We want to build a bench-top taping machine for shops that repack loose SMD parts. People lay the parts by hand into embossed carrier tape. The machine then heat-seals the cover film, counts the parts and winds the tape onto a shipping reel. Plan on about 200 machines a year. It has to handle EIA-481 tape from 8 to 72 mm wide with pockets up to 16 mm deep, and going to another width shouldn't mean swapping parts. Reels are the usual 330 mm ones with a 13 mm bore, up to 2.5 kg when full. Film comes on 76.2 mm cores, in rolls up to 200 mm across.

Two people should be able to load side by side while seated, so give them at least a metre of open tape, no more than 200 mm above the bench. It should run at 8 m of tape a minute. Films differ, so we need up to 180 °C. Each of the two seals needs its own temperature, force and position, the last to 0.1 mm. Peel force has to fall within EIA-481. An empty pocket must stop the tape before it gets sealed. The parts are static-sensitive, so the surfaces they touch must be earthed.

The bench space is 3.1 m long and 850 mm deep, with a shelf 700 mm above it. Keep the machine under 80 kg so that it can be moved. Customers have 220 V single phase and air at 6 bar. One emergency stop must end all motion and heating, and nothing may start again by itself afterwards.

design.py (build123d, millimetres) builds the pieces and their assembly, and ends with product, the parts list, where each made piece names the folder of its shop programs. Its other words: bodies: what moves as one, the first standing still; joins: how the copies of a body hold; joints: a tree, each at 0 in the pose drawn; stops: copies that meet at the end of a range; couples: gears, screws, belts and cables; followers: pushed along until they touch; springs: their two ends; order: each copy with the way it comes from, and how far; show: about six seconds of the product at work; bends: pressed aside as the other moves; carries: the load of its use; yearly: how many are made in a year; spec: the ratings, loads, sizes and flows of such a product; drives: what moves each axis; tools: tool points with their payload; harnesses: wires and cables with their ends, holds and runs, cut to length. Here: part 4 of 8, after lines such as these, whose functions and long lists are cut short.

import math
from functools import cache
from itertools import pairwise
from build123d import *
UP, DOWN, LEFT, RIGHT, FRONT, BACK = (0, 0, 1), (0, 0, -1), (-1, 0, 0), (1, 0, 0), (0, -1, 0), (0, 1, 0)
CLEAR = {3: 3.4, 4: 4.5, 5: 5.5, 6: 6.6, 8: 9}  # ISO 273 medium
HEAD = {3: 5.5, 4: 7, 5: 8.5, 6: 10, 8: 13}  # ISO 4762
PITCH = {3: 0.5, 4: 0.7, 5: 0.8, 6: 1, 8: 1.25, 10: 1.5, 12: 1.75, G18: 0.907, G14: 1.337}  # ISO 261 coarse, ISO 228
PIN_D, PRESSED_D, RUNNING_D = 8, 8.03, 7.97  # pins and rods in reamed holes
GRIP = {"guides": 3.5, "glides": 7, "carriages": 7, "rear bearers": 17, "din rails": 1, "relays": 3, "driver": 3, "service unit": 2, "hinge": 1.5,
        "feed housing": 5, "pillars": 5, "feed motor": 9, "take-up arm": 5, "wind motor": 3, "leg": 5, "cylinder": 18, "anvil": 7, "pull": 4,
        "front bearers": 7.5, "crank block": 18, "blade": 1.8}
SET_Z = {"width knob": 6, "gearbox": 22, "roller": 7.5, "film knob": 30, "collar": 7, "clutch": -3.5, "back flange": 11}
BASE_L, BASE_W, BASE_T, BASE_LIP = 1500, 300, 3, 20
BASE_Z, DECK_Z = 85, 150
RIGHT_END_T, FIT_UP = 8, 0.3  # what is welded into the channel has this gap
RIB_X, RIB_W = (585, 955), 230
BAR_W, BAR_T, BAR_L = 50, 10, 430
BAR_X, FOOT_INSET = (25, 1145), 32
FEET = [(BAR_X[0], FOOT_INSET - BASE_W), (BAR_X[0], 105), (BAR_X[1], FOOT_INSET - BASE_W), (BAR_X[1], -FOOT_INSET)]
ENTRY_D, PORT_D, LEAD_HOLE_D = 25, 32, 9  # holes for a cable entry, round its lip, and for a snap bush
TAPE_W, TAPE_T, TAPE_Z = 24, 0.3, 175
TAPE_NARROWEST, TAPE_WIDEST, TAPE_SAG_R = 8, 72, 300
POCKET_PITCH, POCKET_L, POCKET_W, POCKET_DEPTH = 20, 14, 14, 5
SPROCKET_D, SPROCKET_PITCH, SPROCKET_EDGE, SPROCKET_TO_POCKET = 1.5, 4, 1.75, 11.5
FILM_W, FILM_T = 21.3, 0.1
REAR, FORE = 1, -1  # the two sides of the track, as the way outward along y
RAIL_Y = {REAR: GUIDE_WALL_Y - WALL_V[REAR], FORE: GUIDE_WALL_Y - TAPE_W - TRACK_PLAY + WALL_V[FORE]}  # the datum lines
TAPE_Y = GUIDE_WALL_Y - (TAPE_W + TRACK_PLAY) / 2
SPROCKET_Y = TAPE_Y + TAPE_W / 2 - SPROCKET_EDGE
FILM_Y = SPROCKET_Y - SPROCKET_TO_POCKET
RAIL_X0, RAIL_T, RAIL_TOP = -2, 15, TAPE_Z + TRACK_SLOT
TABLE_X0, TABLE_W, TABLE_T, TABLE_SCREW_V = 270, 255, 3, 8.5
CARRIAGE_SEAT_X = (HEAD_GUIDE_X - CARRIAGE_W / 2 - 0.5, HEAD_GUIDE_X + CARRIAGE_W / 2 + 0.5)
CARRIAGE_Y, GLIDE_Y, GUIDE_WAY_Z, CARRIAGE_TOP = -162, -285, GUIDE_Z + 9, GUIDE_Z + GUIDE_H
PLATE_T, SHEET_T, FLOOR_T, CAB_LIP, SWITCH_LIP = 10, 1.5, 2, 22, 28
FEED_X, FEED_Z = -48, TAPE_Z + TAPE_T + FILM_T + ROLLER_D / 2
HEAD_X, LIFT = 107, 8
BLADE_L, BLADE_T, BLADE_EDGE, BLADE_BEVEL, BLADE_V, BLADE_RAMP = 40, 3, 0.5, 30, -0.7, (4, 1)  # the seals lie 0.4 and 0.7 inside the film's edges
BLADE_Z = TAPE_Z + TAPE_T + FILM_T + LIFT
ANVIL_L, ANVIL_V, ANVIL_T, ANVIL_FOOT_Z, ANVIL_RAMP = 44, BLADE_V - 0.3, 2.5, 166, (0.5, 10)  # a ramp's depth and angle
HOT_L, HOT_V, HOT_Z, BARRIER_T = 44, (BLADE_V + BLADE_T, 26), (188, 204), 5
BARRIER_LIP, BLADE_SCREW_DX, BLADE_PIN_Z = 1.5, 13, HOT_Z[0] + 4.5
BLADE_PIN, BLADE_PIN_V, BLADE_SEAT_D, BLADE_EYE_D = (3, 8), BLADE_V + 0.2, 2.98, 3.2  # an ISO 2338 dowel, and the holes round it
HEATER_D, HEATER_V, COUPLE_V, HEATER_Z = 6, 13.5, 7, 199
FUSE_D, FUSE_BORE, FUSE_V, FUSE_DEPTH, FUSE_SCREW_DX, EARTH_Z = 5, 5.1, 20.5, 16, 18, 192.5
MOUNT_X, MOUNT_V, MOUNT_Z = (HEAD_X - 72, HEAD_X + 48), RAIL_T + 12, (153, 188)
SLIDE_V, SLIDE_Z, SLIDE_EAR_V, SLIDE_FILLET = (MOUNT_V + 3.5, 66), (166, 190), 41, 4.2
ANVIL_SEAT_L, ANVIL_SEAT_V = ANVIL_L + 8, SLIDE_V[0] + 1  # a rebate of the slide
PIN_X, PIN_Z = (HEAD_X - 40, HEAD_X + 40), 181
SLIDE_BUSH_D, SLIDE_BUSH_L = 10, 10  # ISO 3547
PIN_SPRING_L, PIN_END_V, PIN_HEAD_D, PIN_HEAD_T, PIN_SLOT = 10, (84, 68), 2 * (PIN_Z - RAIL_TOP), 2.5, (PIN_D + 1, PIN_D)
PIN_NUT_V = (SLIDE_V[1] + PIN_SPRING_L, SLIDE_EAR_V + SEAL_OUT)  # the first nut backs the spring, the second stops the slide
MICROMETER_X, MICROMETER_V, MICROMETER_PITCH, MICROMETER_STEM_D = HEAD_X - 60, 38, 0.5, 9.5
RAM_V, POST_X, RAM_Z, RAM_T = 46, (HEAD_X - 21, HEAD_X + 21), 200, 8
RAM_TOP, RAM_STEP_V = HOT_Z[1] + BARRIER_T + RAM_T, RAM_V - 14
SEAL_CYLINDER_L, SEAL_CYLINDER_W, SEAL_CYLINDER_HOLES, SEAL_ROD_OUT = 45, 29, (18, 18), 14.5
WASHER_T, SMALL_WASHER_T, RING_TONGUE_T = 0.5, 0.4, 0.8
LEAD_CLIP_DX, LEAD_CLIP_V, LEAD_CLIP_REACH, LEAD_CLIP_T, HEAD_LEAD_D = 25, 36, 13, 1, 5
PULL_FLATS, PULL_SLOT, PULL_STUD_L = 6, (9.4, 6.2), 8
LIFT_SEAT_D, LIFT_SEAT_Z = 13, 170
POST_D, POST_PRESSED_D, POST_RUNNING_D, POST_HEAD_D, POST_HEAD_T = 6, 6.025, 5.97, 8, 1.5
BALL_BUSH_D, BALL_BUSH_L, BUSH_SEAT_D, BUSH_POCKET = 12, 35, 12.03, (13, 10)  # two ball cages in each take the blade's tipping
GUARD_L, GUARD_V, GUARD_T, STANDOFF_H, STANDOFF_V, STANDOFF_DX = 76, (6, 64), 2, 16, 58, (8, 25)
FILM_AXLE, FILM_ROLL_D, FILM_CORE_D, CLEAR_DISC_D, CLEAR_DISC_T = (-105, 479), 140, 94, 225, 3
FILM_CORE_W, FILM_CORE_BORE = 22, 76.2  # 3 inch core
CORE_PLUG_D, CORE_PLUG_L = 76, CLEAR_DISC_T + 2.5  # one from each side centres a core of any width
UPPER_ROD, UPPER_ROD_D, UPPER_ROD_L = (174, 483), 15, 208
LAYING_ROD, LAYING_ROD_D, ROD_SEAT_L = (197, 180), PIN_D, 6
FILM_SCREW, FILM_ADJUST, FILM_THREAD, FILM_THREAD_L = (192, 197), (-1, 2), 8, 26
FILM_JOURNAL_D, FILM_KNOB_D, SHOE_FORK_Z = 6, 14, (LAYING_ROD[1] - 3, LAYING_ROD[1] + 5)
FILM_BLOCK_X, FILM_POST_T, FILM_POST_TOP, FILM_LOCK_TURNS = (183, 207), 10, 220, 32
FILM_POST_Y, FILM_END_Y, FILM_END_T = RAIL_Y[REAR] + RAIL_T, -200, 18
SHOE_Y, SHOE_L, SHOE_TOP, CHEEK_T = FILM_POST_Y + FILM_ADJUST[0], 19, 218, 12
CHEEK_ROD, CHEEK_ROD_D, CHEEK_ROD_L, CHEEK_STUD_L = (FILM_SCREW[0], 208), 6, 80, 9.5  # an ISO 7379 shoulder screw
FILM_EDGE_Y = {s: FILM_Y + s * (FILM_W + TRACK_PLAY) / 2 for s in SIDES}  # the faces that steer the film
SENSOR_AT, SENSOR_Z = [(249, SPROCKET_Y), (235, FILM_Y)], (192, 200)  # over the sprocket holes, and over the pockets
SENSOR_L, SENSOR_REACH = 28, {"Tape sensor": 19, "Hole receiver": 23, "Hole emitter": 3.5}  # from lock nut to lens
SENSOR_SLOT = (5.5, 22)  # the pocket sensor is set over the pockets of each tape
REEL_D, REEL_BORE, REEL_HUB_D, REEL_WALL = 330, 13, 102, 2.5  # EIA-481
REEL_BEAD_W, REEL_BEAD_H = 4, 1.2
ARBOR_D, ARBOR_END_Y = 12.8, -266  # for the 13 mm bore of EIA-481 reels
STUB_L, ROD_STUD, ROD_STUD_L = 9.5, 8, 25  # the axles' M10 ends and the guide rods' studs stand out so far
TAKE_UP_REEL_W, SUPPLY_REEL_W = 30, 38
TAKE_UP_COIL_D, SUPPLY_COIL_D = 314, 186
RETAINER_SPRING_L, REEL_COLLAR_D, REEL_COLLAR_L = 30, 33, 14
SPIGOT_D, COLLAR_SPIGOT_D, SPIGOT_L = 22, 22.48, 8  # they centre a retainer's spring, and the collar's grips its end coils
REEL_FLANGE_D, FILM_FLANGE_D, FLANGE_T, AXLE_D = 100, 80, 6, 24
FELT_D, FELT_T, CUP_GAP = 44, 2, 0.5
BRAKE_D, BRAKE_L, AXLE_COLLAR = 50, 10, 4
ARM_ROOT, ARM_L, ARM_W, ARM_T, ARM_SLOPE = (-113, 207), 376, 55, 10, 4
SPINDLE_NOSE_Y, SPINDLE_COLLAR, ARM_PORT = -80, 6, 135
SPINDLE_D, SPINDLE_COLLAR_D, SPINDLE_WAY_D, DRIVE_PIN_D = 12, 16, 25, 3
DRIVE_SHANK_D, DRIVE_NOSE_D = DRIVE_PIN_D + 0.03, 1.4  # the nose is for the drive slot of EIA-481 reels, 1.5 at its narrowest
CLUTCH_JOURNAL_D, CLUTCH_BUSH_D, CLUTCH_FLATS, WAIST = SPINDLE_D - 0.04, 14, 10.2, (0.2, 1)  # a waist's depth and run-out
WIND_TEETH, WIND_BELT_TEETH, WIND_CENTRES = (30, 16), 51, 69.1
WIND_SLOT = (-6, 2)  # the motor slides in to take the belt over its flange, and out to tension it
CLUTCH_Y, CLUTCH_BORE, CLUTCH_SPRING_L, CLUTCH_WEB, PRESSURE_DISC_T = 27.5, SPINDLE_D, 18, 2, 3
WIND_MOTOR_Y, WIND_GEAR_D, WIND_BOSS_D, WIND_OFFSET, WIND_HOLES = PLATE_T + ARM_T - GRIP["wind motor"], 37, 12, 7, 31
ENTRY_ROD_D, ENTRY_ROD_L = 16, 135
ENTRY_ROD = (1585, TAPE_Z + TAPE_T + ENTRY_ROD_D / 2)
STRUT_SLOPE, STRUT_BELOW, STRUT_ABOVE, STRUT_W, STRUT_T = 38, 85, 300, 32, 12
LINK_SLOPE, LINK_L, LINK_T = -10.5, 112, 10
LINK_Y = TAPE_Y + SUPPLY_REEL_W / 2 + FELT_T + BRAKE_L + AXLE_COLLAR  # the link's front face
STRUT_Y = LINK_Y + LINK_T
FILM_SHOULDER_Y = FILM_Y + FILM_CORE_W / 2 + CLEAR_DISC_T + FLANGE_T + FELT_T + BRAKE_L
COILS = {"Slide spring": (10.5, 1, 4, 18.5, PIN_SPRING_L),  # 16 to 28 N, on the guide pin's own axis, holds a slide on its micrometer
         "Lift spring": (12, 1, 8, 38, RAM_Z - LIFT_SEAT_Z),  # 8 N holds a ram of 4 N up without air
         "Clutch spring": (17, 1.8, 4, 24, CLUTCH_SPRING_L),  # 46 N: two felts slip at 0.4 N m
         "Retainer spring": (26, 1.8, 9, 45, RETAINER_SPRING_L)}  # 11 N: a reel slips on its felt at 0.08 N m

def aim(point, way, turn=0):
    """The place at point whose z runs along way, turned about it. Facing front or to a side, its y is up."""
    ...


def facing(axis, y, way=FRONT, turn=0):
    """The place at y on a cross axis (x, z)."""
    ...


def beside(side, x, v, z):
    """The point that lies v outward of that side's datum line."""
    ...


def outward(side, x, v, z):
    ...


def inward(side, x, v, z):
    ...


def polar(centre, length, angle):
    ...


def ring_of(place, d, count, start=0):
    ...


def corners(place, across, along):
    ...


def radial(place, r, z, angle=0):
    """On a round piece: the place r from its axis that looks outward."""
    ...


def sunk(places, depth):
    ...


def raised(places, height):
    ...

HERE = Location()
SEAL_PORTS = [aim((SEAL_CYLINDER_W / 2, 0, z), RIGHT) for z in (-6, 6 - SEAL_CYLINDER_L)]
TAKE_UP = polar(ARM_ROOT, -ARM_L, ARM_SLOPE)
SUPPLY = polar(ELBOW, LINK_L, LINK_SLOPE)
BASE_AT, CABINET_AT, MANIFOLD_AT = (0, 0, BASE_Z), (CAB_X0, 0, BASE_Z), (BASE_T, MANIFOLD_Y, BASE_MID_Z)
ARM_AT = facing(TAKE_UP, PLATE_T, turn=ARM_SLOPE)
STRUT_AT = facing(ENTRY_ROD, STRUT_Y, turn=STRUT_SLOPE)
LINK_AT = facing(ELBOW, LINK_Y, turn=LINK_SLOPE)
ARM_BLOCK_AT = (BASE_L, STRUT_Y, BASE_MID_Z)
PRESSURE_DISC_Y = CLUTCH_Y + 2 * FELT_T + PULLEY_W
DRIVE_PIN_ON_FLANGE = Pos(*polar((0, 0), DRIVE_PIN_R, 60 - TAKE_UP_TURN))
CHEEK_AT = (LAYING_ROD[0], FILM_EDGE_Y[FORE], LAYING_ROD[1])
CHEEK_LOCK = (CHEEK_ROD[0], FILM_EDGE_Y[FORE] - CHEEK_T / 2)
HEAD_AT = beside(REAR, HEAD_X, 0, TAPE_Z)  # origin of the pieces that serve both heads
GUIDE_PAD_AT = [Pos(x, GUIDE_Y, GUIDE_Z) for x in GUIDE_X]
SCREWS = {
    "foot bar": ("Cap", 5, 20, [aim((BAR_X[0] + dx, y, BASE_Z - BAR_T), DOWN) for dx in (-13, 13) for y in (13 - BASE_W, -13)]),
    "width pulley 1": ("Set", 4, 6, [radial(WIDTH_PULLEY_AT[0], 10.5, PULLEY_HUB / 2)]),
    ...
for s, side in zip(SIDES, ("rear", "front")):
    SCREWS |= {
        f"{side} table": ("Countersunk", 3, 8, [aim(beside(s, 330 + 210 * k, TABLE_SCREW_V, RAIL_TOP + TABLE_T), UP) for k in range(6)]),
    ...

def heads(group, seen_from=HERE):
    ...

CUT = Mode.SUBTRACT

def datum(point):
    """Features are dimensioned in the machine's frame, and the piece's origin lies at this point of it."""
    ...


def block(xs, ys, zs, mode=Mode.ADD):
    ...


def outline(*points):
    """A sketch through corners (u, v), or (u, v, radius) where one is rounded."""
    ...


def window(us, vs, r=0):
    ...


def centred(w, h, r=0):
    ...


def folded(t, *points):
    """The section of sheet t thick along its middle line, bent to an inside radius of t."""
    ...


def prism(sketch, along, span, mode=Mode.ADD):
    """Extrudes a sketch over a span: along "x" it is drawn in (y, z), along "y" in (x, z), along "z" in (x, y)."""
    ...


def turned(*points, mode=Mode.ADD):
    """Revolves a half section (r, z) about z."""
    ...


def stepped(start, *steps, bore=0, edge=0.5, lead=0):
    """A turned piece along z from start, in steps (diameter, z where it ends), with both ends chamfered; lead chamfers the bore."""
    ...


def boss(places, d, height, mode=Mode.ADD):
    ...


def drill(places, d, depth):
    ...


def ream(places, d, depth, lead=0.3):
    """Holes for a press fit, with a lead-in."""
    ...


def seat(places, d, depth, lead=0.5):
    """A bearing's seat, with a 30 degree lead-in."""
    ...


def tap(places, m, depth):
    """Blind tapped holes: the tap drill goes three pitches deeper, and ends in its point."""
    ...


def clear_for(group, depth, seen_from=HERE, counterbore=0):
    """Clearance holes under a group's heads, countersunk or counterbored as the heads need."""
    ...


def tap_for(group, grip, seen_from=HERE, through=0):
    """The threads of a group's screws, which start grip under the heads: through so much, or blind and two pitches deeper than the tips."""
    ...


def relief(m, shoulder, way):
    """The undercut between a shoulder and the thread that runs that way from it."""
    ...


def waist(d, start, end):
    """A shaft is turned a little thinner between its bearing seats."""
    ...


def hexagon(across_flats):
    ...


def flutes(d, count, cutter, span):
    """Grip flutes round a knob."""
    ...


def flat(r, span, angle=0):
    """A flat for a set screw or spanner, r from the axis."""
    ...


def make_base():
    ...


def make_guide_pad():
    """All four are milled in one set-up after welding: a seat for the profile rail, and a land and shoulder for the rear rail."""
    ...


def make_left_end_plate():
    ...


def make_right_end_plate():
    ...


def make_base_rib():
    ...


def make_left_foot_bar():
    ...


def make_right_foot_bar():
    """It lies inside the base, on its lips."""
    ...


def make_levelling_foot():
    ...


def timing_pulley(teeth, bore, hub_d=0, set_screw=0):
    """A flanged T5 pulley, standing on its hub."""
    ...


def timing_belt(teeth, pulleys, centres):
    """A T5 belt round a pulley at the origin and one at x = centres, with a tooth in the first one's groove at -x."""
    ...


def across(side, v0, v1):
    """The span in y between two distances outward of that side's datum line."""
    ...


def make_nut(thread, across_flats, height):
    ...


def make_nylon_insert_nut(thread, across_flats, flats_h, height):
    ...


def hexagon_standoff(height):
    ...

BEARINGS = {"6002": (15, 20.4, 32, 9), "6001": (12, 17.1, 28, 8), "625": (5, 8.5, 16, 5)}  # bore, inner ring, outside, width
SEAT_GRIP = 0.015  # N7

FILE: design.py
# ---------------------------------------------------------------- sealing heads

def make_head_mount():
    """It is screwed to the rail, holds the slide's two pins and backs the micrometer. The pins' heads rest on the rail's top, and level it with the ledge.
    The sealing force stays within the slide."""
    (x0, x1), (z0, z1), gap, floor = MOUNT_X, MOUNT_Z, ANVIL_L / 2 + 3, ANVIL_FOOT_Z - 1
    heel, instep = CARRIAGE_SEAT_X[1] + 3, CARRIAGE_TOP + 1  # it steps over the carriage
    with BuildPart() as mount, datum(HEAD_AT):
        prism(outline((x0, instep, 1), (heel, instep, 4), (heel, z0, 1), (x1, z0), (x1, z1, 2), (HEAD_X + gap + 7, z1, 1), (HEAD_X + gap, floor, 4),
                      (HEAD_X - gap, floor, 4), (HEAD_X - gap - 7, z1, 1), (x0, z1, 2)), "y", across(REAR, RAIL_T, MOUNT_V))
        ream([face for x in PIN_X for face in (inward(REAR, x, RAIL_T, PIN_Z), outward(REAR, x, MOUNT_V, PIN_Z))], PIN_D, MOUNT_V - RAIL_T)  # it serves either side
        clear_for("rear mount", MOUNT_V - RAIL_T)
    return mount.part


def slide_pin(nut, end):
    """z runs outward from the mount's face: pressed through it up to the head, a running fit in the slide, then M5 for the nut, which is tightened on the shoulder."""
    root, shoulder = RAIL_T - MOUNT_V, nut - MOUNT_V
    with BuildPart() as pin:
        stepped(root - PIN_HEAD_T, (PIN_HEAD_D, root), (PRESSED_D, 0), (RUNNING_D, shoulder), (5, end - MOUNT_V))
        relief(5, shoulder, 1)
    return pin.part


def make_long_slide_pin():
    return slide_pin(PIN_NUT_V[0], PIN_END_V[0])


def make_short_slide_pin():
    return slide_pin(PIN_NUT_V[1], PIN_END_V[1])


def make_dry_bush(bore, d, length):
    with BuildPart() as bush:
        stepped(0, (d, length), bore=bore, edge=0.3)
    return bush.part


def make_spring_nut():
    with BuildPart() as nut:
        stepped(0, (13, 6), bore=5)  # knurled
    return nut.part


def make_spring(name):
    outer, wire, _, _, length = COILS[name]
    with BuildPart() as spring:
        stepped(0, (outer, length), bore=outer - 2 * wire, edge=0)
    return spring.part

def head_slide(side, name):
    (x0, x1), (v0, v1), top = MOUNT_X, SLIDE_V, SLIDE_Z[1]
    lug, ear, height = PIN_X[0] - 9, POST_X[1] + 9.5, SLIDE_Z[1] - SLIDE_Z[0]
    plan = [(lug, v0, 1), (x1, v0, 1), (x1, SLIDE_EAR_V, 1), (ear, SLIDE_EAR_V, SLIDE_FILLET), (ear, v1, 1), (lug, v1, 1),
            (lug, MICROMETER_V + 10, SLIDE_FILLET), (x0, MICROMETER_V + 10, 1), (x0, MICROMETER_V, 1), (lug, MICROMETER_V, SLIDE_FILLET)]
    with BuildPart() as slide, datum(beside(side, HEAD_X, 0, TAPE_Z)):
        prism(outline(*[(x, RAIL_Y[side] + side * v, r) for x, v, r in plan]), "z", SLIDE_Z)
        drill([inward(side, PIN_X[0], v0, PIN_Z)], SLIDE_BUSH_D, v1 - v0)
        with Locations((PIN_X[1], 0, PIN_Z)):
            prism(centred(*PIN_SLOT, 3.5), "y", across(side, v0, SLIDE_EAR_V), CUT)  # a slot: the short pin only keeps it level
        prism(window((HEAD_X - ANVIL_SEAT_L / 2, HEAD_X + ANVIL_SEAT_L / 2), (SLIDE_Z[0] - 5, TAPE_Z), 3.2), "y", across(side, v0, ANVIL_SEAT_V), CUT)  # its shoulder levels the anvil
        drill([inward(side, MICROMETER_X, MICROMETER_V, PIN_Z)], MICROMETER_STEM_D, 10)
        drill([beside(side, MICROMETER_X, MICROMETER_V + 5, top)], 4, top - PIN_Z)  # tapped M4
        drill([beside(side, x, RAM_V, top) for x in POST_X], BUSH_SEAT_D, height)
        drill([beside(side, HEAD_X, RAM_V, top)], LIFT_SEAT_D, top - LIFT_SEAT_Z)
        drill([beside(side, HEAD_X, RAM_V, top)], CLEAR[PIN_D], height)
        clear_for(f"{name} cylinder", GRIP["cylinder"], counterbore=height - GRIP["cylinder"])
        tap_for(f"{name} anvil", GRIP["anvil"])
    return slide.part


def make_rear_head_slide():
    return head_slide(REAR, "rear")


def make_front_head_slide():
    return head_slide(FORE, "front")


def make_micrometer_sleeve():
    with BuildPart() as sleeve:
        stepped(0, (MICROMETER_STEM_D, 10), (11, 36), bore=5, edge=0.3)
        with Locations(*[(0, 0, z) for z in range(13, 27)]):
            flat(5.35, (-0.1, 0.1), 90)  # millimetre ticks
    return sleeve.part


def make_micrometer_spindle():
    with BuildPart() as spindle:
        tip = MOUNT_V - MICROMETER_V
        turned((0, tip), (2.5, tip), (2.5, 40), (5.6, 40), (5.6, 22), (6, 22), (7.5, 27), (7.5, 47), (5, 48), (5, 55), (4.5, 56), (0, 56))
        flutes(15, 16, 1.2, (36, 48))
        with PolarLocations(0, 50):
            prism(outline((5.85, 22), (7, 22), (7, 24.5), (6.6, 24.5)), "y", (-0.08, 0.08), CUT)  # a tick for each hundredth
    return spindle.part


def make_ball_bush():
    with BuildPart() as bush:
        stepped(0, (BALL_BUSH_D, BALL_BUSH_L), bore=POST_D, edge=0.4)
    return bush.part


def make_seal_cylinder():
    """It hangs from its rod end; the ports look along x."""
    with BuildPart() as body:
        prism(centred(SEAL_CYLINDER_W, SEAL_CYLINDER_W, 3), "z", (-SEAL_CYLINDER_L, 0))
        for i in (-1, 1):
            block((-2, 2), (i * 11.5, i * 15), (-SEAL_CYLINDER_L, 0), CUT)  # sensor grooves
        drill(corners(HERE, *SEAL_CYLINDER_HOLES), 4, 8)
        drill(SEAL_PORTS, 5, 4.5)
        drill([HERE], 8.06, 35)
    return body.part


def make_seal_rod():
    with BuildPart() as rod:
        stepped(-25, (8, SEAL_ROD_OUT), edge=0.3)
        drill([(0, 0, SEAL_ROD_OUT)], 4, 10)
        for angle in (90, 270):
            flat(PULL_FLATS / 2, (SEAL_ROD_OUT - 3, SEAL_ROD_OUT), angle)
    return rod.part


def make_pull_rod():
    """It is screwed into the piston rod on the bench. Its flats enter a slot of the ram, which holds it while the ram's screw is turned."""
    top = RAM_Z + RAM_T - GRIP["pull"] - SLIDE_Z[0] - SEAL_ROD_OUT
    with BuildPart() as rod:
        stepped(-PULL_STUD_L, (4, 0), (8, top), edge=0.3)
        relief(4, 0, -1)
        tap([(0, 0, top)], 4, 8)
        for angle in (90, 270):
            flat(PULL_FLATS / 2, (top - 5, top), angle)
    return rod.part


def make_ram_post(stock=0):
    """It is pressed into the ram from above, up to its head at z = 0."""
    with BuildPart() as post:
        stepped(SLIDE_Z[0] + LIFT - RAM_TOP, (POST_RUNNING_D + stock, RAM_Z + BUSH_POCKET[1] - RAM_TOP), (POST_PRESSED_D + stock, 0), (POST_HEAD_D, POST_HEAD_T))
    return post.part


def make_seal_ram():
    """Its middle holds the posts and sinks over the bushes; the high ledge carries the heater block, the low one the guard."""
    y, low, under = RAIL_Y[REAR], RAM_Z + RAM_T, RAM_TOP - RAM_T
    section = [(3, under), (RAM_STEP_V, under), (RAM_STEP_V, RAM_Z), (RAM_V + 18, RAM_Z), (RAM_V + 18, low), (RAM_V + 8, low), (RAM_V + 8, RAM_TOP), (3, RAM_TOP)]
    with BuildPart() as ram, datum(HEAD_AT):
        prism(outline(*[(y + v, z) for v, z in section]), "x", (HEAD_X - 30, HEAD_X + 30))
        boss([beside(REAR, x, RAM_V, RAM_Z) for x in POST_X], *BUSH_POCKET, CUT)
        ream([beside(REAR, x, RAM_V, RAM_TOP) for x in POST_X], POST_D, RAM_T)
        drill([beside(REAR, HEAD_X + i * dx, STANDOFF_V, low) for dx in STANDOFF_DX for i in (-1, 1)], 3, RAM_T)  # tapped M3, a pair for either side
        tap([beside(REAR, HEAD_X + i * LEAD_CLIP_DX, LEAD_CLIP_V, RAM_TOP) for i in (-1, 1)], 4, 8.5)  # for the lead's clip, on either side
        with Locations(beside(REAR, HEAD_X, RAM_V, RAM_Z)):
            prism(centred(*PULL_SLOT, 2.2), "z", (0, RAM_T - GRIP["pull"]), CUT)
        clear_for("rear pull", RAM_T, counterbore=RAM_TOP - low)
        clear_for("rear heater block", SMALL_WASHER_T + RAM_T)
    return ram.part


def make_heat_barrier():
    """Its back lies against the ram's step and the heater block against its lip: that sets the blade over the anvil, and in line with it."""
    xs = (HEAD_X - HOT_L / 2, HEAD_X + HOT_L / 2)
    with BuildPart() as barrier, datum(HEAD_AT):
        block(xs, across(REAR, HOT_V[0], RAM_STEP_V), (HOT_Z[1] - BARRIER_LIP, HOT_Z[1] + BARRIER_T))
        block(xs, across(REAR, *HOT_V), HOT_Z, CUT)
        clear_for("rear heater block", SMALL_WASHER_T + RAM_T + BARRIER_T)
    return barrier.part


def make_heater_block():
    ends = {i: HEAD_X + i * HOT_L / 2 for i in (-1, 1)}
    r, floor = BLADE_SEAT_D / 2, HOT_V[0] - BLADE_PIN_V - BLADE_PIN[1]
    with BuildPart() as hot, datum(HEAD_AT):
        block((ends[-1], ends[1]), across(REAR, *HOT_V), HOT_Z)
        drill([aim(beside(REAR, ends[-1], HEATER_V, HEATER_Z), LEFT)], HEATER_D, HOT_L)  # reamed H7 for the cartridge
        tap([aim(beside(REAR, x, COUPLE_V, HEATER_Z), (i, 0, 0)) for i, x in ends.items()], 4, 7)  # the thermocouple goes in either end
        drill([aim(beside(REAR, x, FUSE_V, HEATER_Z), (i, 0, 0)) for i, x in ends.items()], FUSE_BORE, FUSE_DEPTH + 0.5)  # and so does the thermal fuse
        drill([outward(REAR, HEAD_X, HOT_V[1], HEATER_Z)], 3, HOT_V[1] - HEATER_V)  # tapped M3
        drill([outward(REAR, HEAD_X + i * FUSE_SCREW_DX, HOT_V[1], HEATER_Z) for i in ends], 3, HOT_V[1] - FUSE_V)  # tapped M3
        tap_for("rear earth", WASHER_T)
        tap_for("rear heater block", SMALL_WASHER_T + RAM_T + BARRIER_T)
        tap_for("rear blade", GRIP["blade"])
        with Locations(inward(REAR, HEAD_X, HOT_V[0], BLADE_PIN_Z)):
            turned((0, 0), (r, 0), (r, floor), (0, floor - 0.6 * r), mode=CUT)  # reamed for the blade's pin
    return hot.part


def make_sealing_blade():
    """It rocks on a pin. With the track opened, it is lowered on the anvil until its edge lies flat, and clamped so by its two screws."""
    face, back = across(REAR, BLADE_V, BLADE_V + BLADE_T)
    heel = BLADE_Z + (BLADE_T - BLADE_EDGE) / math.tan(math.radians(BLADE_BEVEL))
    with BuildPart() as blade, datum(HEAD_AT):
        prism(outline((face, BLADE_Z), (face + BLADE_EDGE, BLADE_Z), (back, heel), (back, HOT_Z[1] - 2), (face, HOT_Z[1] - 2)), "x", (HEAD_X - BLADE_L / 2, HEAD_X + BLADE_L / 2))
        for i in (-1, 1):  # ramps lead the running film in under the edge
            end = HEAD_X + i * BLADE_L / 2
            prism(outline((end, BLADE_Z), (end - i * BLADE_RAMP[0], BLADE_Z), (end, BLADE_Z + BLADE_RAMP[1])), "y", (face, back), CUT)
        clear_for("rear blade", GRIP["blade"], counterbore=BLADE_T - GRIP["blade"])
        drill([inward(REAR, HEAD_X, BLADE_V, BLADE_PIN_Z)], BLADE_EYE_D, BLADE_T)
    return blade.part


def make_cartridge_heater():
    with BuildPart() as heater:
        stepped(-40, (HEATER_D, 0), (5, 6), edge=0.3)
    return heater.part


def make_thermal_fuse():
    with BuildPart() as fuse:
        stepped(-FUSE_DEPTH, (FUSE_D, 2), edge=0.3)
    return fuse.part


def make_thermocouple():
    with BuildPart() as couple:
        stepped(-6, (4, 0), (3, 5), edge=0.3)
        prism(hexagon(6), "z", (0, 3))
    return couple.part


def make_lock_washer(bore=4.3, d=8, t=WASHER_T):
    with BuildPart() as washer:
        stepped(-t, (d, 0), bore=bore, edge=0)
        flutes(d, 10, 1, (-t, 0))
    return washer.part


def make_guard_standoff():
    return hexagon_standoff(STANDOFF_H)


def make_heat_guard():
    with BuildPart() as guard:
        prism(window((-GUARD_L / 2, GUARD_L / 2), GUARD_V, 2), "z", (-GUARD_T / 2, GUARD_T / 2))
        drill([(-dx, STANDOFF_V, GUARD_T / 2) for dx in STANDOFF_DX], CLEAR[3], GUARD_T)
    return guard.part


# ---------------------------------------------------------------- film guide and sensors

def make_film_post():
    back = FILM_POST_Y + FILM_POST_T
    with BuildPart() as post, datum((LAYING_ROD[0], FILM_POST_Y, LAYING_ROD[1])):
        prism(window(FILM_BLOCK_X, (MOUNT_Z[0], FILM_POST_TOP), 2), "y", (FILM_POST_Y, back))
        ream([facing(LAYING_ROD, back, BACK)], LAYING_ROD_D, FILM_POST_T)
        drill([facing(FILM_SCREW, FILM_POST_Y)], FILM_JOURNAL_D, FILM_POST_T)
        drill([(FILM_SCREW[0], FILM_POST_Y + FILM_POST_T / 2, FILM_POST_TOP)], 4, FILM_POST_TOP - FILM_SCREW[1])  # tapped M4
        drill([(FILM_SCREW[0], FILM_POST_Y + FILM_POST_T / 2, FILM_POST_TOP)], CLEAR[4], 10)
        clear_for("film post", FILM_POST_T)
    return post.part


def make_film_end_block():
    with BuildPart() as end, datum((LAYING_ROD[0], FILM_END_Y, LAYING_ROD[1])):
        prism(window(FILM_BLOCK_X, (LAYING_ROD[1] - 8, 211), 2), "y", (FILM_END_Y - FILM_END_T, FILM_END_Y))
        drill([facing(LAYING_ROD, FILM_END_Y, BACK)], LAYING_ROD_D, ROD_SEAT_L)
        drill([facing(FILM_SCREW, FILM_END_Y, BACK)], FILM_JOURNAL_D, FILM_END_T)
        clear_for("laying rod", FILM_END_T, counterbore=4.5)
    return end.part


def make_laying_rod():
    length = FILM_POST_Y - FILM_END_Y + ROD_SEAT_L
    with BuildPart() as rod:
        stepped(-FILM_POST_T, (PRESSED_D, 0), (RUNNING_D, length))
        tap([(0, 0, length)], 4, 10)
    return rod.part


def make_film_screw():
    """The thread is at its rear end: the shoe is screwed on over the rear journal, and both go into the post together."""
    span, journal = FILM_POST_Y - FILM_END_Y, FILM_JOURNAL_D - 0.05
    with BuildPart() as screw:
        stepped(-FILM_POST_T, (journal, 0.1), (FILM_THREAD, span - 0.1), (journal, span + FILM_END_T + 36), edge=0.3)
        flat(2.5, (span + FILM_END_T + 25, span + FILM_END_T + 36), 90)
    return screw.part


def make_film_knob():
    with BuildPart() as knob:
        stepped(0, (10, 25), (FILM_KNOB_D, 48))  # the head is knurled
        boss([HERE], FILM_JOURNAL_D, 38, CUT)
        drill([radial(HERE, 7, SET_Z["film knob"], 90)], 3, 7)  # tapped M3
    return knob.part


def film_guide_outline():
    """Its fork over the laying rod keeps it from turning."""
    (x0, x1), rod_x, (low, crotch), r = FILM_BLOCK_X, LAYING_ROD[0], SHOE_FORK_Z, LAYING_ROD_D / 2 + 0.05
    return outline((x0, low), (rod_x - r, low), (rod_x - r, crotch, 3.5), (rod_x + r, crotch, 3.5), (rod_x + r, low), (x1, low), (x1, SHOE_TOP, 6), (x0, SHOE_TOP, 2))


def make_film_shoe():
    """It rides on the screw's thread, and sets the film's rear edge just clear of the sprocket holes."""
    with BuildPart() as shoe, datum((LAYING_ROD[0], SHOE_Y, LAYING_ROD[1])):
        prism(film_guide_outline(), "y", (SHOE_Y - SHOE_L, SHOE_Y))
        block((LAYING_ROD[0] + 1, FILM_BLOCK_X[1]), (SHOE_Y - SHOE_L, FILM_EDGE_Y[REAR]), (SHOE_FORK_Z[0], SHOE_TOP), CUT)
        drill([facing(FILM_SCREW, SHOE_Y, BACK)], FILM_THREAD, SHOE_L)  # tapped M8
        drill([facing(CHEEK_ROD, SHOE_Y, BACK)], 5, SHOE_L)  # tapped M5
    return shoe.part


def make_cheek_rod():
    """It is screwed into the shoe and carries the cheek, so that the knob shifts both; its head is the cheek's stop."""
    with BuildPart() as rod:
        stepped(-CHEEK_STUD_L, (5, 0), (CHEEK_ROD_D, CHEEK_ROD_L), (10, CHEEK_ROD_L + 4.5))
        relief(5, 0, -1)
        prism(hexagon(3), "z", (CHEEK_ROD_L + 2, CHEEK_ROD_L + 4.5), CUT)
    return rod.part


def make_film_cheek():
    """It slides along the shoe's rod up to the front edge of a film of any width, and is clamped there."""
    with BuildPart() as cheek, datum(CHEEK_AT):
        prism(film_guide_outline(), "y", (FILM_EDGE_Y[FORE] - CHEEK_T, FILM_EDGE_Y[FORE]))
        drill([facing(FILM_SCREW, FILM_EDGE_Y[FORE], BACK)], CLEAR[FILM_THREAD], CHEEK_T)
        drill([facing(CHEEK_ROD, FILM_EDGE_Y[FORE], BACK)], CHEEK_ROD_D + 0.1, CHEEK_T)
        drill([(*CHEEK_LOCK, SHOE_TOP)], 4, SHOE_TOP - CHEEK_ROD[1])  # tapped M4
    return cheek.part


def make_film_lock_screw():
    with BuildPart() as screw:
        stepped(0, (4, 25), (8, 31), (16, 34.5))
        flutes(16, 12, 1.5, (31, 34.5))
    return screw.part


def make_sensor_bracket():
    back, tip, (low, top) = FILM_POST_Y + FILM_POST_T, FILM_Y - SENSOR_SLOT[1] / 2 - 3, SENSOR_Z
    with BuildPart() as bracket, datum((SENSOR_AT[0][0], FILM_POST_Y, TAPE_Z)):
        prism(outline((FILM_POST_Y, MOUNT_Z[0]), (back, MOUNT_Z[0]), (back, top, 6), (tip, top), (tip, low), (FILM_POST_Y, low, 5.5)), "x", (SENSOR_AT[1][0] - 7, SENSOR_AT[0][0] + 7))
        drill([(*SENSOR_AT[0], top)], 5, top - low)  # tapped M5 x 0.5
        with Locations(SENSOR_AT[1]):
            prism(centred(*SENSOR_SLOT, 2.5), "z", SENSOR_Z, CUT)
        clear_for("sensor bracket", FILM_POST_T)
    return bracket.part


def make_sensor(name):
    with BuildPart() as sensor:
        stepped(-SENSOR_REACH[name], (5, SENSOR_L - SENSOR_REACH[name]), edge=0.3)
        prism(hexagon(8), "z", (0, 2.5))  # lock nut
    return sensor.part


# ---------------------------------------------------------------- arms, spindles and brakes

def motor_slot(at, d, depth):
    """A hole of the take-up arm, drawn out over the wind motor's travel."""
    with BuildSketch(mode=Mode.PRIVATE) as slot, Locations((at[0] + sum(WIND_SLOT) / 2, at[1])):
        SlotCenterToCenter(WIND_SLOT[1] - WIND_SLOT[0], d)
    prism(slot.sketch, "z", (-depth, 0), CUT)


def make_take_up_arm():
    """x runs from the spindle to the cabinet; the front face is z = 0."""
    with BuildPart() as arm:
        prism(window((-32, ARM_L + 21), (-ARM_W / 2, ARM_W / 2), 4), "z", (-ARM_T, 0))
        drill([HERE], SPINDLE_WAY_D, ARM_T)
        motor_slot((WIND_CENTRES + WIND_OFFSET, 0), WIND_GEAR_D + 1, WIND_MOTOR_Y - PLATE_T)  # the gear motor's seat
        motor_slot((WIND_CENTRES, 0), WIND_BOSS_D + 0.5, ARM_T)
        for head in heads("wind motor", ARM_AT):
            motor_slot((head.position.X, head.position.Y), CLEAR[3], ARM_T)
        drill([(ARM_PORT, 0, 0)], LEAD_HOLE_D, ARM_T)  # for its cable
        clear_for("take-up housing", ARM_T, ARM_AT)
        tap_for("take-up arm", GRIP["take-up arm"], ARM_AT, through=ARM_T)
        tap_for("belt guard", SHEET_T, ARM_AT)
    return arm.part


def make_take_up_housing():
    length = PLATE_T - SPINDLE_NOSE_Y
    _, _, outside, width = BEARINGS["6001"]
    with BuildPart() as housing:
        stepped(0, (48, 20), (38, length), bore=24, edge=1)
        seat([aim((0, 0, 0), DOWN), (0, 0, length)], outside - SEAT_GRIP, width)
        tap_for("take-up housing", ARM_T, facing(TAKE_UP, PLATE_T))
    return housing.part


def make_take_up_spindle():
    """z runs forward from the cabinet's face: M10 for the clutch nut, two flats for the pressure disc, the pulley's round journal, the bearing seats, a collar and the reel arbor."""
    collar, shoulder, width = SPINDLE_COLLAR - SPINDLE_NOSE_Y, -PRESSURE_DISC_Y - 12, BEARINGS["6001"][3]
    with BuildPart() as spindle:
        stepped(shoulder - 24, (10, shoulder), (CLUTCH_JOURNAL_D, -PLATE_T), (SPINDLE_D, -SPINDLE_NOSE_Y), (SPINDLE_COLLAR_D, collar), (ARBOR_D, -ARBOR_END_Y), edge=1)
        relief(10, shoulder, -1)
        waist(SPINDLE_D, width + 1 - PLATE_T, -SPINDLE_NOSE_Y - width - 1)
        for angle in (90, 270):
            flat(CLUTCH_FLATS / 2, (shoulder, 1.5 - PRESSURE_DISC_Y), angle)
        flat(5.5, (-CLUTCH_Y - 0.5, 8 - CLUTCH_Y), 90)
        flat(ARBOR_D / 2 - 0.5, (collar + 1, collar + 10), 90)
    return spindle.part


def make_back_flange():
    with BuildPart() as flange:
        stepped(0, (REEL_FLANGE_D, FLANGE_T), (REEL_COLLAR_D, SPINDLE_NOSE_Y - SPINDLE_COLLAR - TAPE_Y - TAKE_UP_REEL_W / 2), bore=ARBOR_D + 0.1, lead=0.5)
        drill([radial(HERE, REEL_COLLAR_D / 2, SET_Z["back flange"], -90)], 4, 12)  # tapped M4
        with Locations(DRIVE_PIN_ON_FLANGE):  # reamed for the pin that drives the reel
            turned((0, 0), (DRIVE_PIN_D / 2, 0), (DRIVE_PIN_D / 2, 7), (0, 7.9), mode=CUT)
    return flange.part


def make_drive_pin():
    """Its shank is pressed into the flange, and its nose enters the reel's slot."""
    with BuildPart() as pin:
        stepped(-3.5, (DRIVE_NOSE_D, 0), (DRIVE_SHANK_D, 7), edge=0.3)
    return pin.part


def make_clutch_hub():
    with BuildPart() as hub:
        stepped(PLATE_T - CLUTCH_Y, (16, -7), (FELT_D, 0), bore=CLUTCH_BORE, edge=0.3, lead=0.3)
        drill([radial(HERE, FELT_D / 2, SET_Z["clutch"], -90)], 4, 18)  # tapped M4
        drill([radial(HERE, FELT_D / 2, SET_Z["clutch"], -90)], CLEAR[4], 7)
    return hub.part


def make_pressure_disc():
    with BuildPart() as disc:
        with BuildSketch():
            Circle(FELT_D / 2)
            Circle(6.15, mode=CUT)
            with GridLocations(1, CLUTCH_FLATS + 4.2, 1, 2):
                Rectangle(10, 4)  # it is keyed by the spindle's two flats
        extrude(amount=PRESSURE_DISC_T)
    return disc.part


def make_friction_felt():
    with BuildPart() as felt:
        stepped(0, (FELT_D, FELT_T), bore=13, edge=0)
    return felt.part


def make_clutch_cup():
    """z = 0 is the spring's seat. It centres the spring, and its rim shows how far the nut may be tightened."""
    with BuildPart() as cup:
        stepped(CUP_GAP - CLUTCH_SPRING_L, (22, CLUTCH_WEB), bore=10.2, edge=0.3)
        drill([HERE], 18, CLUTCH_SPRING_L)
    return cup.part


def make_clutch_nut():
    return make_nylon_insert_nut(10, 16, 8.4, 11.4)


def make_clutch_pulley():
    return timing_pulley(WIND_TEETH[0], CLUTCH_BUSH_D)


def make_wind_pulley():
    return timing_pulley(WIND_TEETH[1], 6, 16, 3)


def make_wind_belt():
    return timing_belt(WIND_BELT_TEETH, WIND_TEETH, WIND_CENTRES)


def make_wind_motor():
    with BuildPart() as motor:
        with Locations((WIND_OFFSET, 0)):
            stepped(-57.3, (34.5, -26.5), (WIND_GEAR_D, 0))
        boss([HERE], WIND_BOSS_D, 6)
        drill(ring_of(Pos(WIND_OFFSET, 0), WIND_HOLES, 6), 3, 4)
        drill([(0, 0, 6)], 6.06, 16)
        for y in (-12, 12):
            block((WIND_OFFSET - 1.5, WIND_OFFSET + 1.5), (y - 0.25, y + 0.25), (-63.3, -57.3))  # solder tags
    return motor.part


def make_wind_motor_shaft():
    with BuildPart() as shaft:
        stepped(-10, (6, 21), edge=0.3)
        flat(2.5, (7, 21))
    return shaft.part


def make_belt_guard():
    """A tray whose sides are screwed to the arm's edges, and whose ends come down to the arm's back."""
    t, (x0, x1), rim = SHEET_T, (-33, 115), -ARM_T - 1
    half, back = (ARM_W + t) / 2, PLATE_T - PRESSURE_DISC_Y - 8
    with BuildPart() as guard:
        prism(folded(t, (-half, 0), (-half, back), (half, back), (half, 0)), "x", (x0 + 1.5 * t, x1 - 1.5 * t))
        prism(folded(t, (x0, rim), (x0, back), (x1, back), (x1, rim)), "y", (1.5 * t - half, half - 1.5 * t))
        drill([HERE], 26, 60)
        clear_for("belt guard", SHEET_T, ARM_AT)
    return guard.part


def make_reel_retainer():
    """A disc that slides on the arbor: its spring presses the reel against the flange or felt behind."""
    with BuildPart() as disc:
        stepped(0, (REEL_FLANGE_D, FLANGE_T), (SPIGOT_D, FLANGE_T + SPIGOT_L), bore=REEL_BORE, edge=1, lead=1)
    return disc.part


def make_film_retainer():
    """Its plug reaches through the front clear disc into the film's core."""
    with BuildPart() as disc:
        stepped(-CORE_PLUG_L, (CORE_PLUG_D, 0), (FILM_FLANGE_D, FLANGE_T), (SPIGOT_D, FLANGE_T + SPIGOT_L), bore=REEL_BORE, lead=1)
    return disc.part


def make_reel_collar():
    """z = 0 is the spring's seat. The further in the star knob clamps it, the harder the reel is braked."""
    with BuildPart() as collar:
        stepped(-SPIGOT_L, (COLLAR_SPIGOT_D, 0), (REEL_COLLAR_D, REEL_COLLAR_L), bore=ARBOR_D + 0.1, edge=1, lead=1)
        drill([radial(HERE, REEL_COLLAR_D / 2, REEL_COLLAR_L / 2)], 5, 12)  # tapped M5
        drill([radial(HERE, REEL_COLLAR_D / 2, REEL_COLLAR_L / 2, -90)], 4, 12)  # tapped M4
    return collar.part


def make_drag_plunger():
    """Its ball rubs on the arbor with 4 N, and stops a loosened collar within 20 mm."""
    with BuildPart() as plunger:
        turned((0, 0), (0.6, 0), (1.1, 0.5), (1.6, 0.5), (2, 0.9), (2, 9.5), (0, 9.5))
        prism(hexagon(2), "z", (8, 9.5), CUT)
    return plunger.part


def make_star_knob():
    with BuildPart() as knob:
        stepped(25, (12, 31), (25, 40), edge=0.8)
        flutes(25, 6, 9, (31, 40))
        boss([(0, 0, 25)], 5, 10, CUT)
    return knob.part


def make_star_knob_stud():
    with BuildPart() as stud:
        stepped(0, (5, 35))
    return stud.part


def make_arm_block():
    with BuildPart() as foot, datum(ARM_BLOCK_AT):
        prism(outline((BASE_L, BASE_Z + 7), (BASE_L + 25, BASE_Z + 7, 3), (BASE_L + 52, 130, 5), (BASE_L + 52, 160, 3), (BASE_L, 160)), "y", (STRUT_Y - 30, STRUT_Y))
        tap_for("arm block", RIGHT_END_T)
        tap_for("strut", STRUT_T)
    return foot.part


def make_supply_strut():
    """x runs up the slope from the entry rod; the front face is z = 0."""
    with BuildPart() as strut:
        prism(window((-STRUT_BELOW - 6, STRUT_ABOVE + 16), (-STRUT_W / 2, STRUT_W / 2), 8), "z", (-STRUT_T, 0))
        drill([HERE], ROD_STUD, STRUT_T)  # tapped M8
        clear_for("strut", STRUT_T, STRUT_AT)
        clear_for("elbow", STRUT_T, STRUT_AT)
    return strut.part


def make_supply_link():
    with BuildPart() as link:
        prism(window((-18, LINK_L + 18), (-18, 18), 8), "z", (-LINK_T, 0))
        drill([(LINK_L, 0, 0)], 10, LINK_T)  # tapped M10
        tap_for("elbow", STRUT_T, LINK_AT, through=LINK_T)
    return link.part


def reel_axle(shoulder, length, flats):
    """It is screwed in until its broad shoulder seats."""
    with BuildPart() as axle:
        stepped(-STUB_L, (10, 0), (AXLE_D, shoulder), (ARBOR_D, length), edge=1)
        relief(10, 0, -1)
        for angle in (0, 180):
            flat(10.5, flats, angle)  # spanner flats
    return axle.part


def make_supply_axle():
    return reel_axle(AXLE_COLLAR, LINK_Y - ARBOR_END_Y, (0, AXLE_COLLAR))


def make_film_axle():
    return reel_axle(-FILM_SHOULDER_Y, -ARBOR_END_Y, (10, 24))


def guide_rod(d, length):
    with BuildPart() as rod:
        stepped(0, (d, length))
        tap([aim((0, 0, 0), DOWN)], ROD_STUD, ROD_STUD_L - STUB_L + 2 * PITCH[ROD_STUD])
        tap([(0, 0, length)], 6, 10)  # it is run in by a screw in this end
    return rod.part


def make_entry_rod():
    return guide_rod(ENTRY_ROD_D, ENTRY_ROD_L)


def make_upper_rod():
    return guide_rod(UPPER_ROD_D, UPPER_ROD_L)


def make_film_collar():
    with BuildPart() as collar:
        stepped(0, (26, 14), bore=UPPER_ROD_D + 0.1, lead=0.5)
        drill([radial(HERE, 13, SET_Z["collar"], 90)], 3, 8)  # tapped M3
    return collar.part


def make_brake_disc():
    """It stands still on its axle, backs the felt washer and lines the reel up with the track."""
    with BuildPart() as disc:
        stepped(0, (BRAKE_D, BRAKE_L), bore=ARBOR_D + 0.1, lead=0.5)
        drill([radial(HERE, BRAKE_D / 2, BRAKE_L / 2, 90)], 4, 22)  # tapped M4
        drill([radial(HERE, BRAKE_D / 2, BRAKE_L / 2, 90)], CLEAR[4], 9)
    return disc.part


def make_film_hub():
    """Its flange runs on the felt, and its plug reaches through the rear clear disc into the film's core."""
    with BuildPart() as hub:
        stepped(0, (FILM_FLANGE_D, FLANGE_T), (CORE_PLUG_D, FLANGE_T + CORE_PLUG_L), bore=REEL_BORE, lead=0.5)
    return hub.part


def make_clear_disc():
    with BuildPart() as disc:
        stepped(0, (CLEAR_DISC_D, CLEAR_DISC_T), bore=CORE_PLUG_D + 0.3, edge=0)
    return disc.part


# ---------------------------------------------------------------- reels and tapes

def reel(width):
    """An EIA-481 reel with three windows, and three drive slots at its bore."""
    half, inner = width / 2, width / 2 - REEL_WALL
    with BuildPart() as spool:
        stepped(-half, (REEL_D, -inner), (REEL_HUB_D, inner), (REEL_D, half), bore=REEL_BORE)
        turned((14, -inner), (REEL_HUB_D / 2 - 2, -inner), (REEL_HUB_D / 2 - 2, inner), (14, inner), mode=CUT)
        with BuildSketch(mode=Mode.PRIVATE) as opening:
            Circle(137)
            Circle(55, mode=CUT)
            Polygon((0, 0), polar((0, 0), 200, -33), polar((0, 0), 200, 33), align=None, mode=Mode.INTERSECT)
            fillet(opening.vertices(), 8)
        with BuildSketch(mode=Mode.PRIVATE) as beads:  # round the rim and each window
            Circle(REEL_D / 2 - 0.5)
            Circle(REEL_D / 2 - REEL_BEAD_W, mode=CUT)
            with PolarLocations(0, 3):
                add(offset(opening.sketch, REEL_BEAD_W, mode=Mode.PRIVATE))
        for i in (-1, 1):
            prism(beads.sketch, "z", (i * half, i * (half + REEL_BEAD_H)))
        with PolarLocations(0, 3):
            prism(opening.sketch, "z", (-width, width), CUT)
            block((-11, 0), (-1.1, 1.1), (-half, half), CUT)
    return spool.part


def make_take_up_reel():
    return reel(TAKE_UP_REEL_W)


def make_supply_reel():
    return reel(SUPPLY_REEL_W)


def tape_coil(outer_d):
    """Wound tape: the edge of each turn stands out beside the pockets."""
    hub, rim = REEL_HUB_D / 2, outer_d / 2
    face = [(hub, TAPE_W / 2 - 3)]
    for k in range(1, int((rim - hub) / (POCKET_DEPTH + TAPE_T))):
        r = hub + k * (POCKET_DEPTH + TAPE_T)
        face += [(r - 0.5, TAPE_W / 2 - 3), (r, TAPE_W / 2), (r + 0.5, TAPE_W / 2 - 3)]
    face += [(rim - 1, TAPE_W / 2 - 3), (rim, TAPE_W / 2)]
    with BuildPart() as coil:
        turned(*face, *[(r, -z) for r, z in reversed(face)])
    return coil.part


def make_take_up_coil():
    return tape_coil(TAKE_UP_COIL_D)


def make_supply_coil():
    return tape_coil(SUPPLY_COIL_D)


def make_film_core():
    with BuildPart() as core:
        stepped(-FILM_CORE_W / 2, (FILM_CORE_D, FILM_CORE_W / 2), bore=FILM_CORE_BORE, edge=0)
    return core.part


def make_film_roll():
    with BuildPart() as roll:
        stepped(-FILM_W / 2, (FILM_ROLL_D, FILM_W / 2), bore=FILM_CORE_D, edge=0)
    return roll.part

def web_path(*rounds, lift=0):
    """The way of a web from the first round (centre, radius) to the last, lift to its right. A positive radius is passed anticlockwise."""
    rounds = [(centre, r + lift) for centre, r in rounds]
    runs = []
    for (a, ra), (b, rb) in zip(rounds, rounds[1:]):
        heading = math.degrees(math.atan2(b[1] - a[1], b[0] - a[0]) - math.asin((rb - ra) / math.dist(a, b)))
        runs.append((polar(a, ra, heading - 90), polar(b, rb, heading - 90)))
    with BuildLine(mode=Mode.PRIVATE) as path:
        run = Line(*runs[0])
        for start, end in runs[1:]:
            TangentArc(run @ 1, start, tangent=run % 1)
            run = Line(start, end)
    return path.wire()


def web_section(rounds, thickness):
    under, over = web_path(*rounds), web_path(*rounds, lift=thickness)
    return Face(Wire([*under.edges(), *over.edges(), Edge.make_line(under @ 0, over @ 0), Edge.make_line(under @ 1, over @ 1)]))


def along_web(path, y, start, pitch):
    """Evenly spaced places on a web, whose x runs along it and whose z looks out of its upper face."""
    spots = [(path @ (s / path.length), path % (s / path.length)) for s in (start + k * pitch for k in range(int((path.length - start) / pitch)))]
    return [Location(Plane((at.X, y, at.Y), x_dir=(way.X, 0, way.Y), z_dir=(way.Y, 0, -way.X))) for at, way in spots]


def make_carrier_tape():
    """From the supply coil, under the entry rod, through the track, under the roller and over the take-up coil, where its end hangs down."""
    rounds = [(SUPPLY, SUPPLY_COIL_D / 2 + POCKET_DEPTH), (ENTRY_ROD, TAPE_Z - ENTRY_ROD[1]), ((FEED_X, TAPE_Z + TAPE_SAG_R), -TAPE_SAG_R),
              (TAKE_UP, TAKE_UP_COIL_D / 2 + POCKET_DEPTH), ((TAKE_UP[0] - 158, 62), 0)]
    path = web_path(*rounds)
    pockets = [place for place in along_web(path, FILM_Y, POCKET_PITCH, POCKET_PITCH) if math.dist((place.position.X, place.position.Z), ENTRY_ROD) > ENTRY_ROD_D / 2 + 3]
    holes = [place for place in along_web(path, SPROCKET_Y, SPROCKET_PITCH / 2, SPROCKET_PITCH) if FEED_X < place.position.X < TABLE_X0]
    with BuildPart() as tape, datum((0, TAPE_Y, TAPE_Z)):
        prism(web_section(rounds, TAPE_T), "y", (TAPE_Y - TAPE_W / 2, TAPE_Y + TAPE_W / 2))
        drill(raised(holes, 2 * TAPE_T), SPROCKET_D, 3 * TAPE_T)
        with Locations(*pockets):
            block((-POCKET_L / 2, POCKET_L / 2), (-POCKET_W / 2, POCKET_W / 2), (-POCKET_DEPTH, 0.1))
            block((TAPE_T - POCKET_L / 2, POCKET_L / 2 - TAPE_T), (TAPE_T - POCKET_W / 2, POCKET_W / 2 - TAPE_T), (TAPE_T - POCKET_DEPTH, 1), CUT)
    return tape.part


def make_cover_film():
    """From under its roll, over the upper rod and down round the laying rod onto the carrier."""
    top = TAPE_Z + TAPE_T + FILM_T
    bend = LAYING_ROD[1] - top
    rounds = [(FILM_AXLE, FILM_ROLL_D / 2), (UPPER_ROD, -UPPER_ROD_D / 2 - FILM_T),
              ((LAYING_ROD[0] + LAYING_ROD_D / 2 - bend + 0.05, LAYING_ROD[1]), -bend - FILM_T), ((FEED_X, top - FILM_T), 0)]
    with BuildPart() as film, datum((0, FILM_Y, TAPE_Z)):
        prism(web_section(rounds, FILM_T), "y", (FILM_Y - FILM_W / 2, FILM_Y + FILM_W / 2))
    return film.part


# ---------------------------------------------------------------- screws

STANDARD = {"Cap": "ISO4762", "Button": "ISO7380", "Countersunk": "ISO10642", "Set": "ISO4026"}


@cache
def make_screw(kind, m, length):
    r = m / 2
    head, top, key = {"Cap": ([(r, 0), (HEAD[m] / 2, 0), (HEAD[m] / 2, 0.9 * m), (0.45 * HEAD[m], m)], m, 0.8 * m),
                      "Button": ([(r, 0), (0.95 * m, 0), (0.95 * m, 0.08 * m), (0.8 * m, 0.3 * m), (0.42 * m, 0.55 * m)], 0.55 * m, 0.62 * m),
                      "Countersunk": ([(r, -0.62 * m), (1.12 * m, 0)], 0, 0.62 * m),
                      "Set": ([(r, 0)], 0, 0.5 * m)}[kind]
    with BuildPart() as screw:
        turned((0, -length), (0.38 * m, -length), (r, 0.12 * m - length), *head, (0, top))
        prism(hexagon(key), "z", (top - 0.4 * m, top), CUT)
    return screw.part


def screw_name(group):
    kind, m, length, _ = SCREWS[group]
    return f"{kind} screw M{m}x{length}"


def fitted(name):
    """Every copy of one size of screw, in the order of SCREWS."""
    return [place * make_screw(*SCREWS[group][:3]) for group in SCREWS if screw_name(group) == name for place in heads(group)]


def at_each(places, piece):
    return [place * piece for place in places]


if __name__ == "__main__":
    assembly = Compound(children=[
        Pos(BASE_AT) * make_base(),  # Base-1
        Pos(BASE_AT) * make_left_end_plate(),  # Left end plate-1
        Pos(BASE_L, 0, BASE_Z) * make_right_end_plate(),  # Right end plate-1
        *at_each([Pos(x, -BASE_W, BASE_Z) for x in RIB_X], make_base_rib()),  # Base rib
        *at_each(GUIDE_PAD_AT, make_guide_pad()),  # Guide pad
        Pos(BAR_X[0], 0, BASE_Z) * make_left_foot_bar(),  # Left foot bar-1
        Pos(BAR_X[1], 0, BASE_Z) * make_right_foot_bar(),  # Right foot bar-1
        *at_each([Pos(*at, 0) for at in FEET], make_levelling_foot()),  # Levelling foot
        *at_each([Pos(*at, BASE_Z) for at in FEET[:2]] + [aim((*at, BASE_Z + BASE_T), DOWN) for at in FEET[2:]], make_nut(10, 16, 8.4)),  # Foot nut
        *at_each([place * Rot(180, 0, 0) for place in sunk(heads("foot bar"), BAR_T + BASE_T)], make_nylon_insert_nut(5, 8, 4.7, 6.2)),  # Foot bar nut
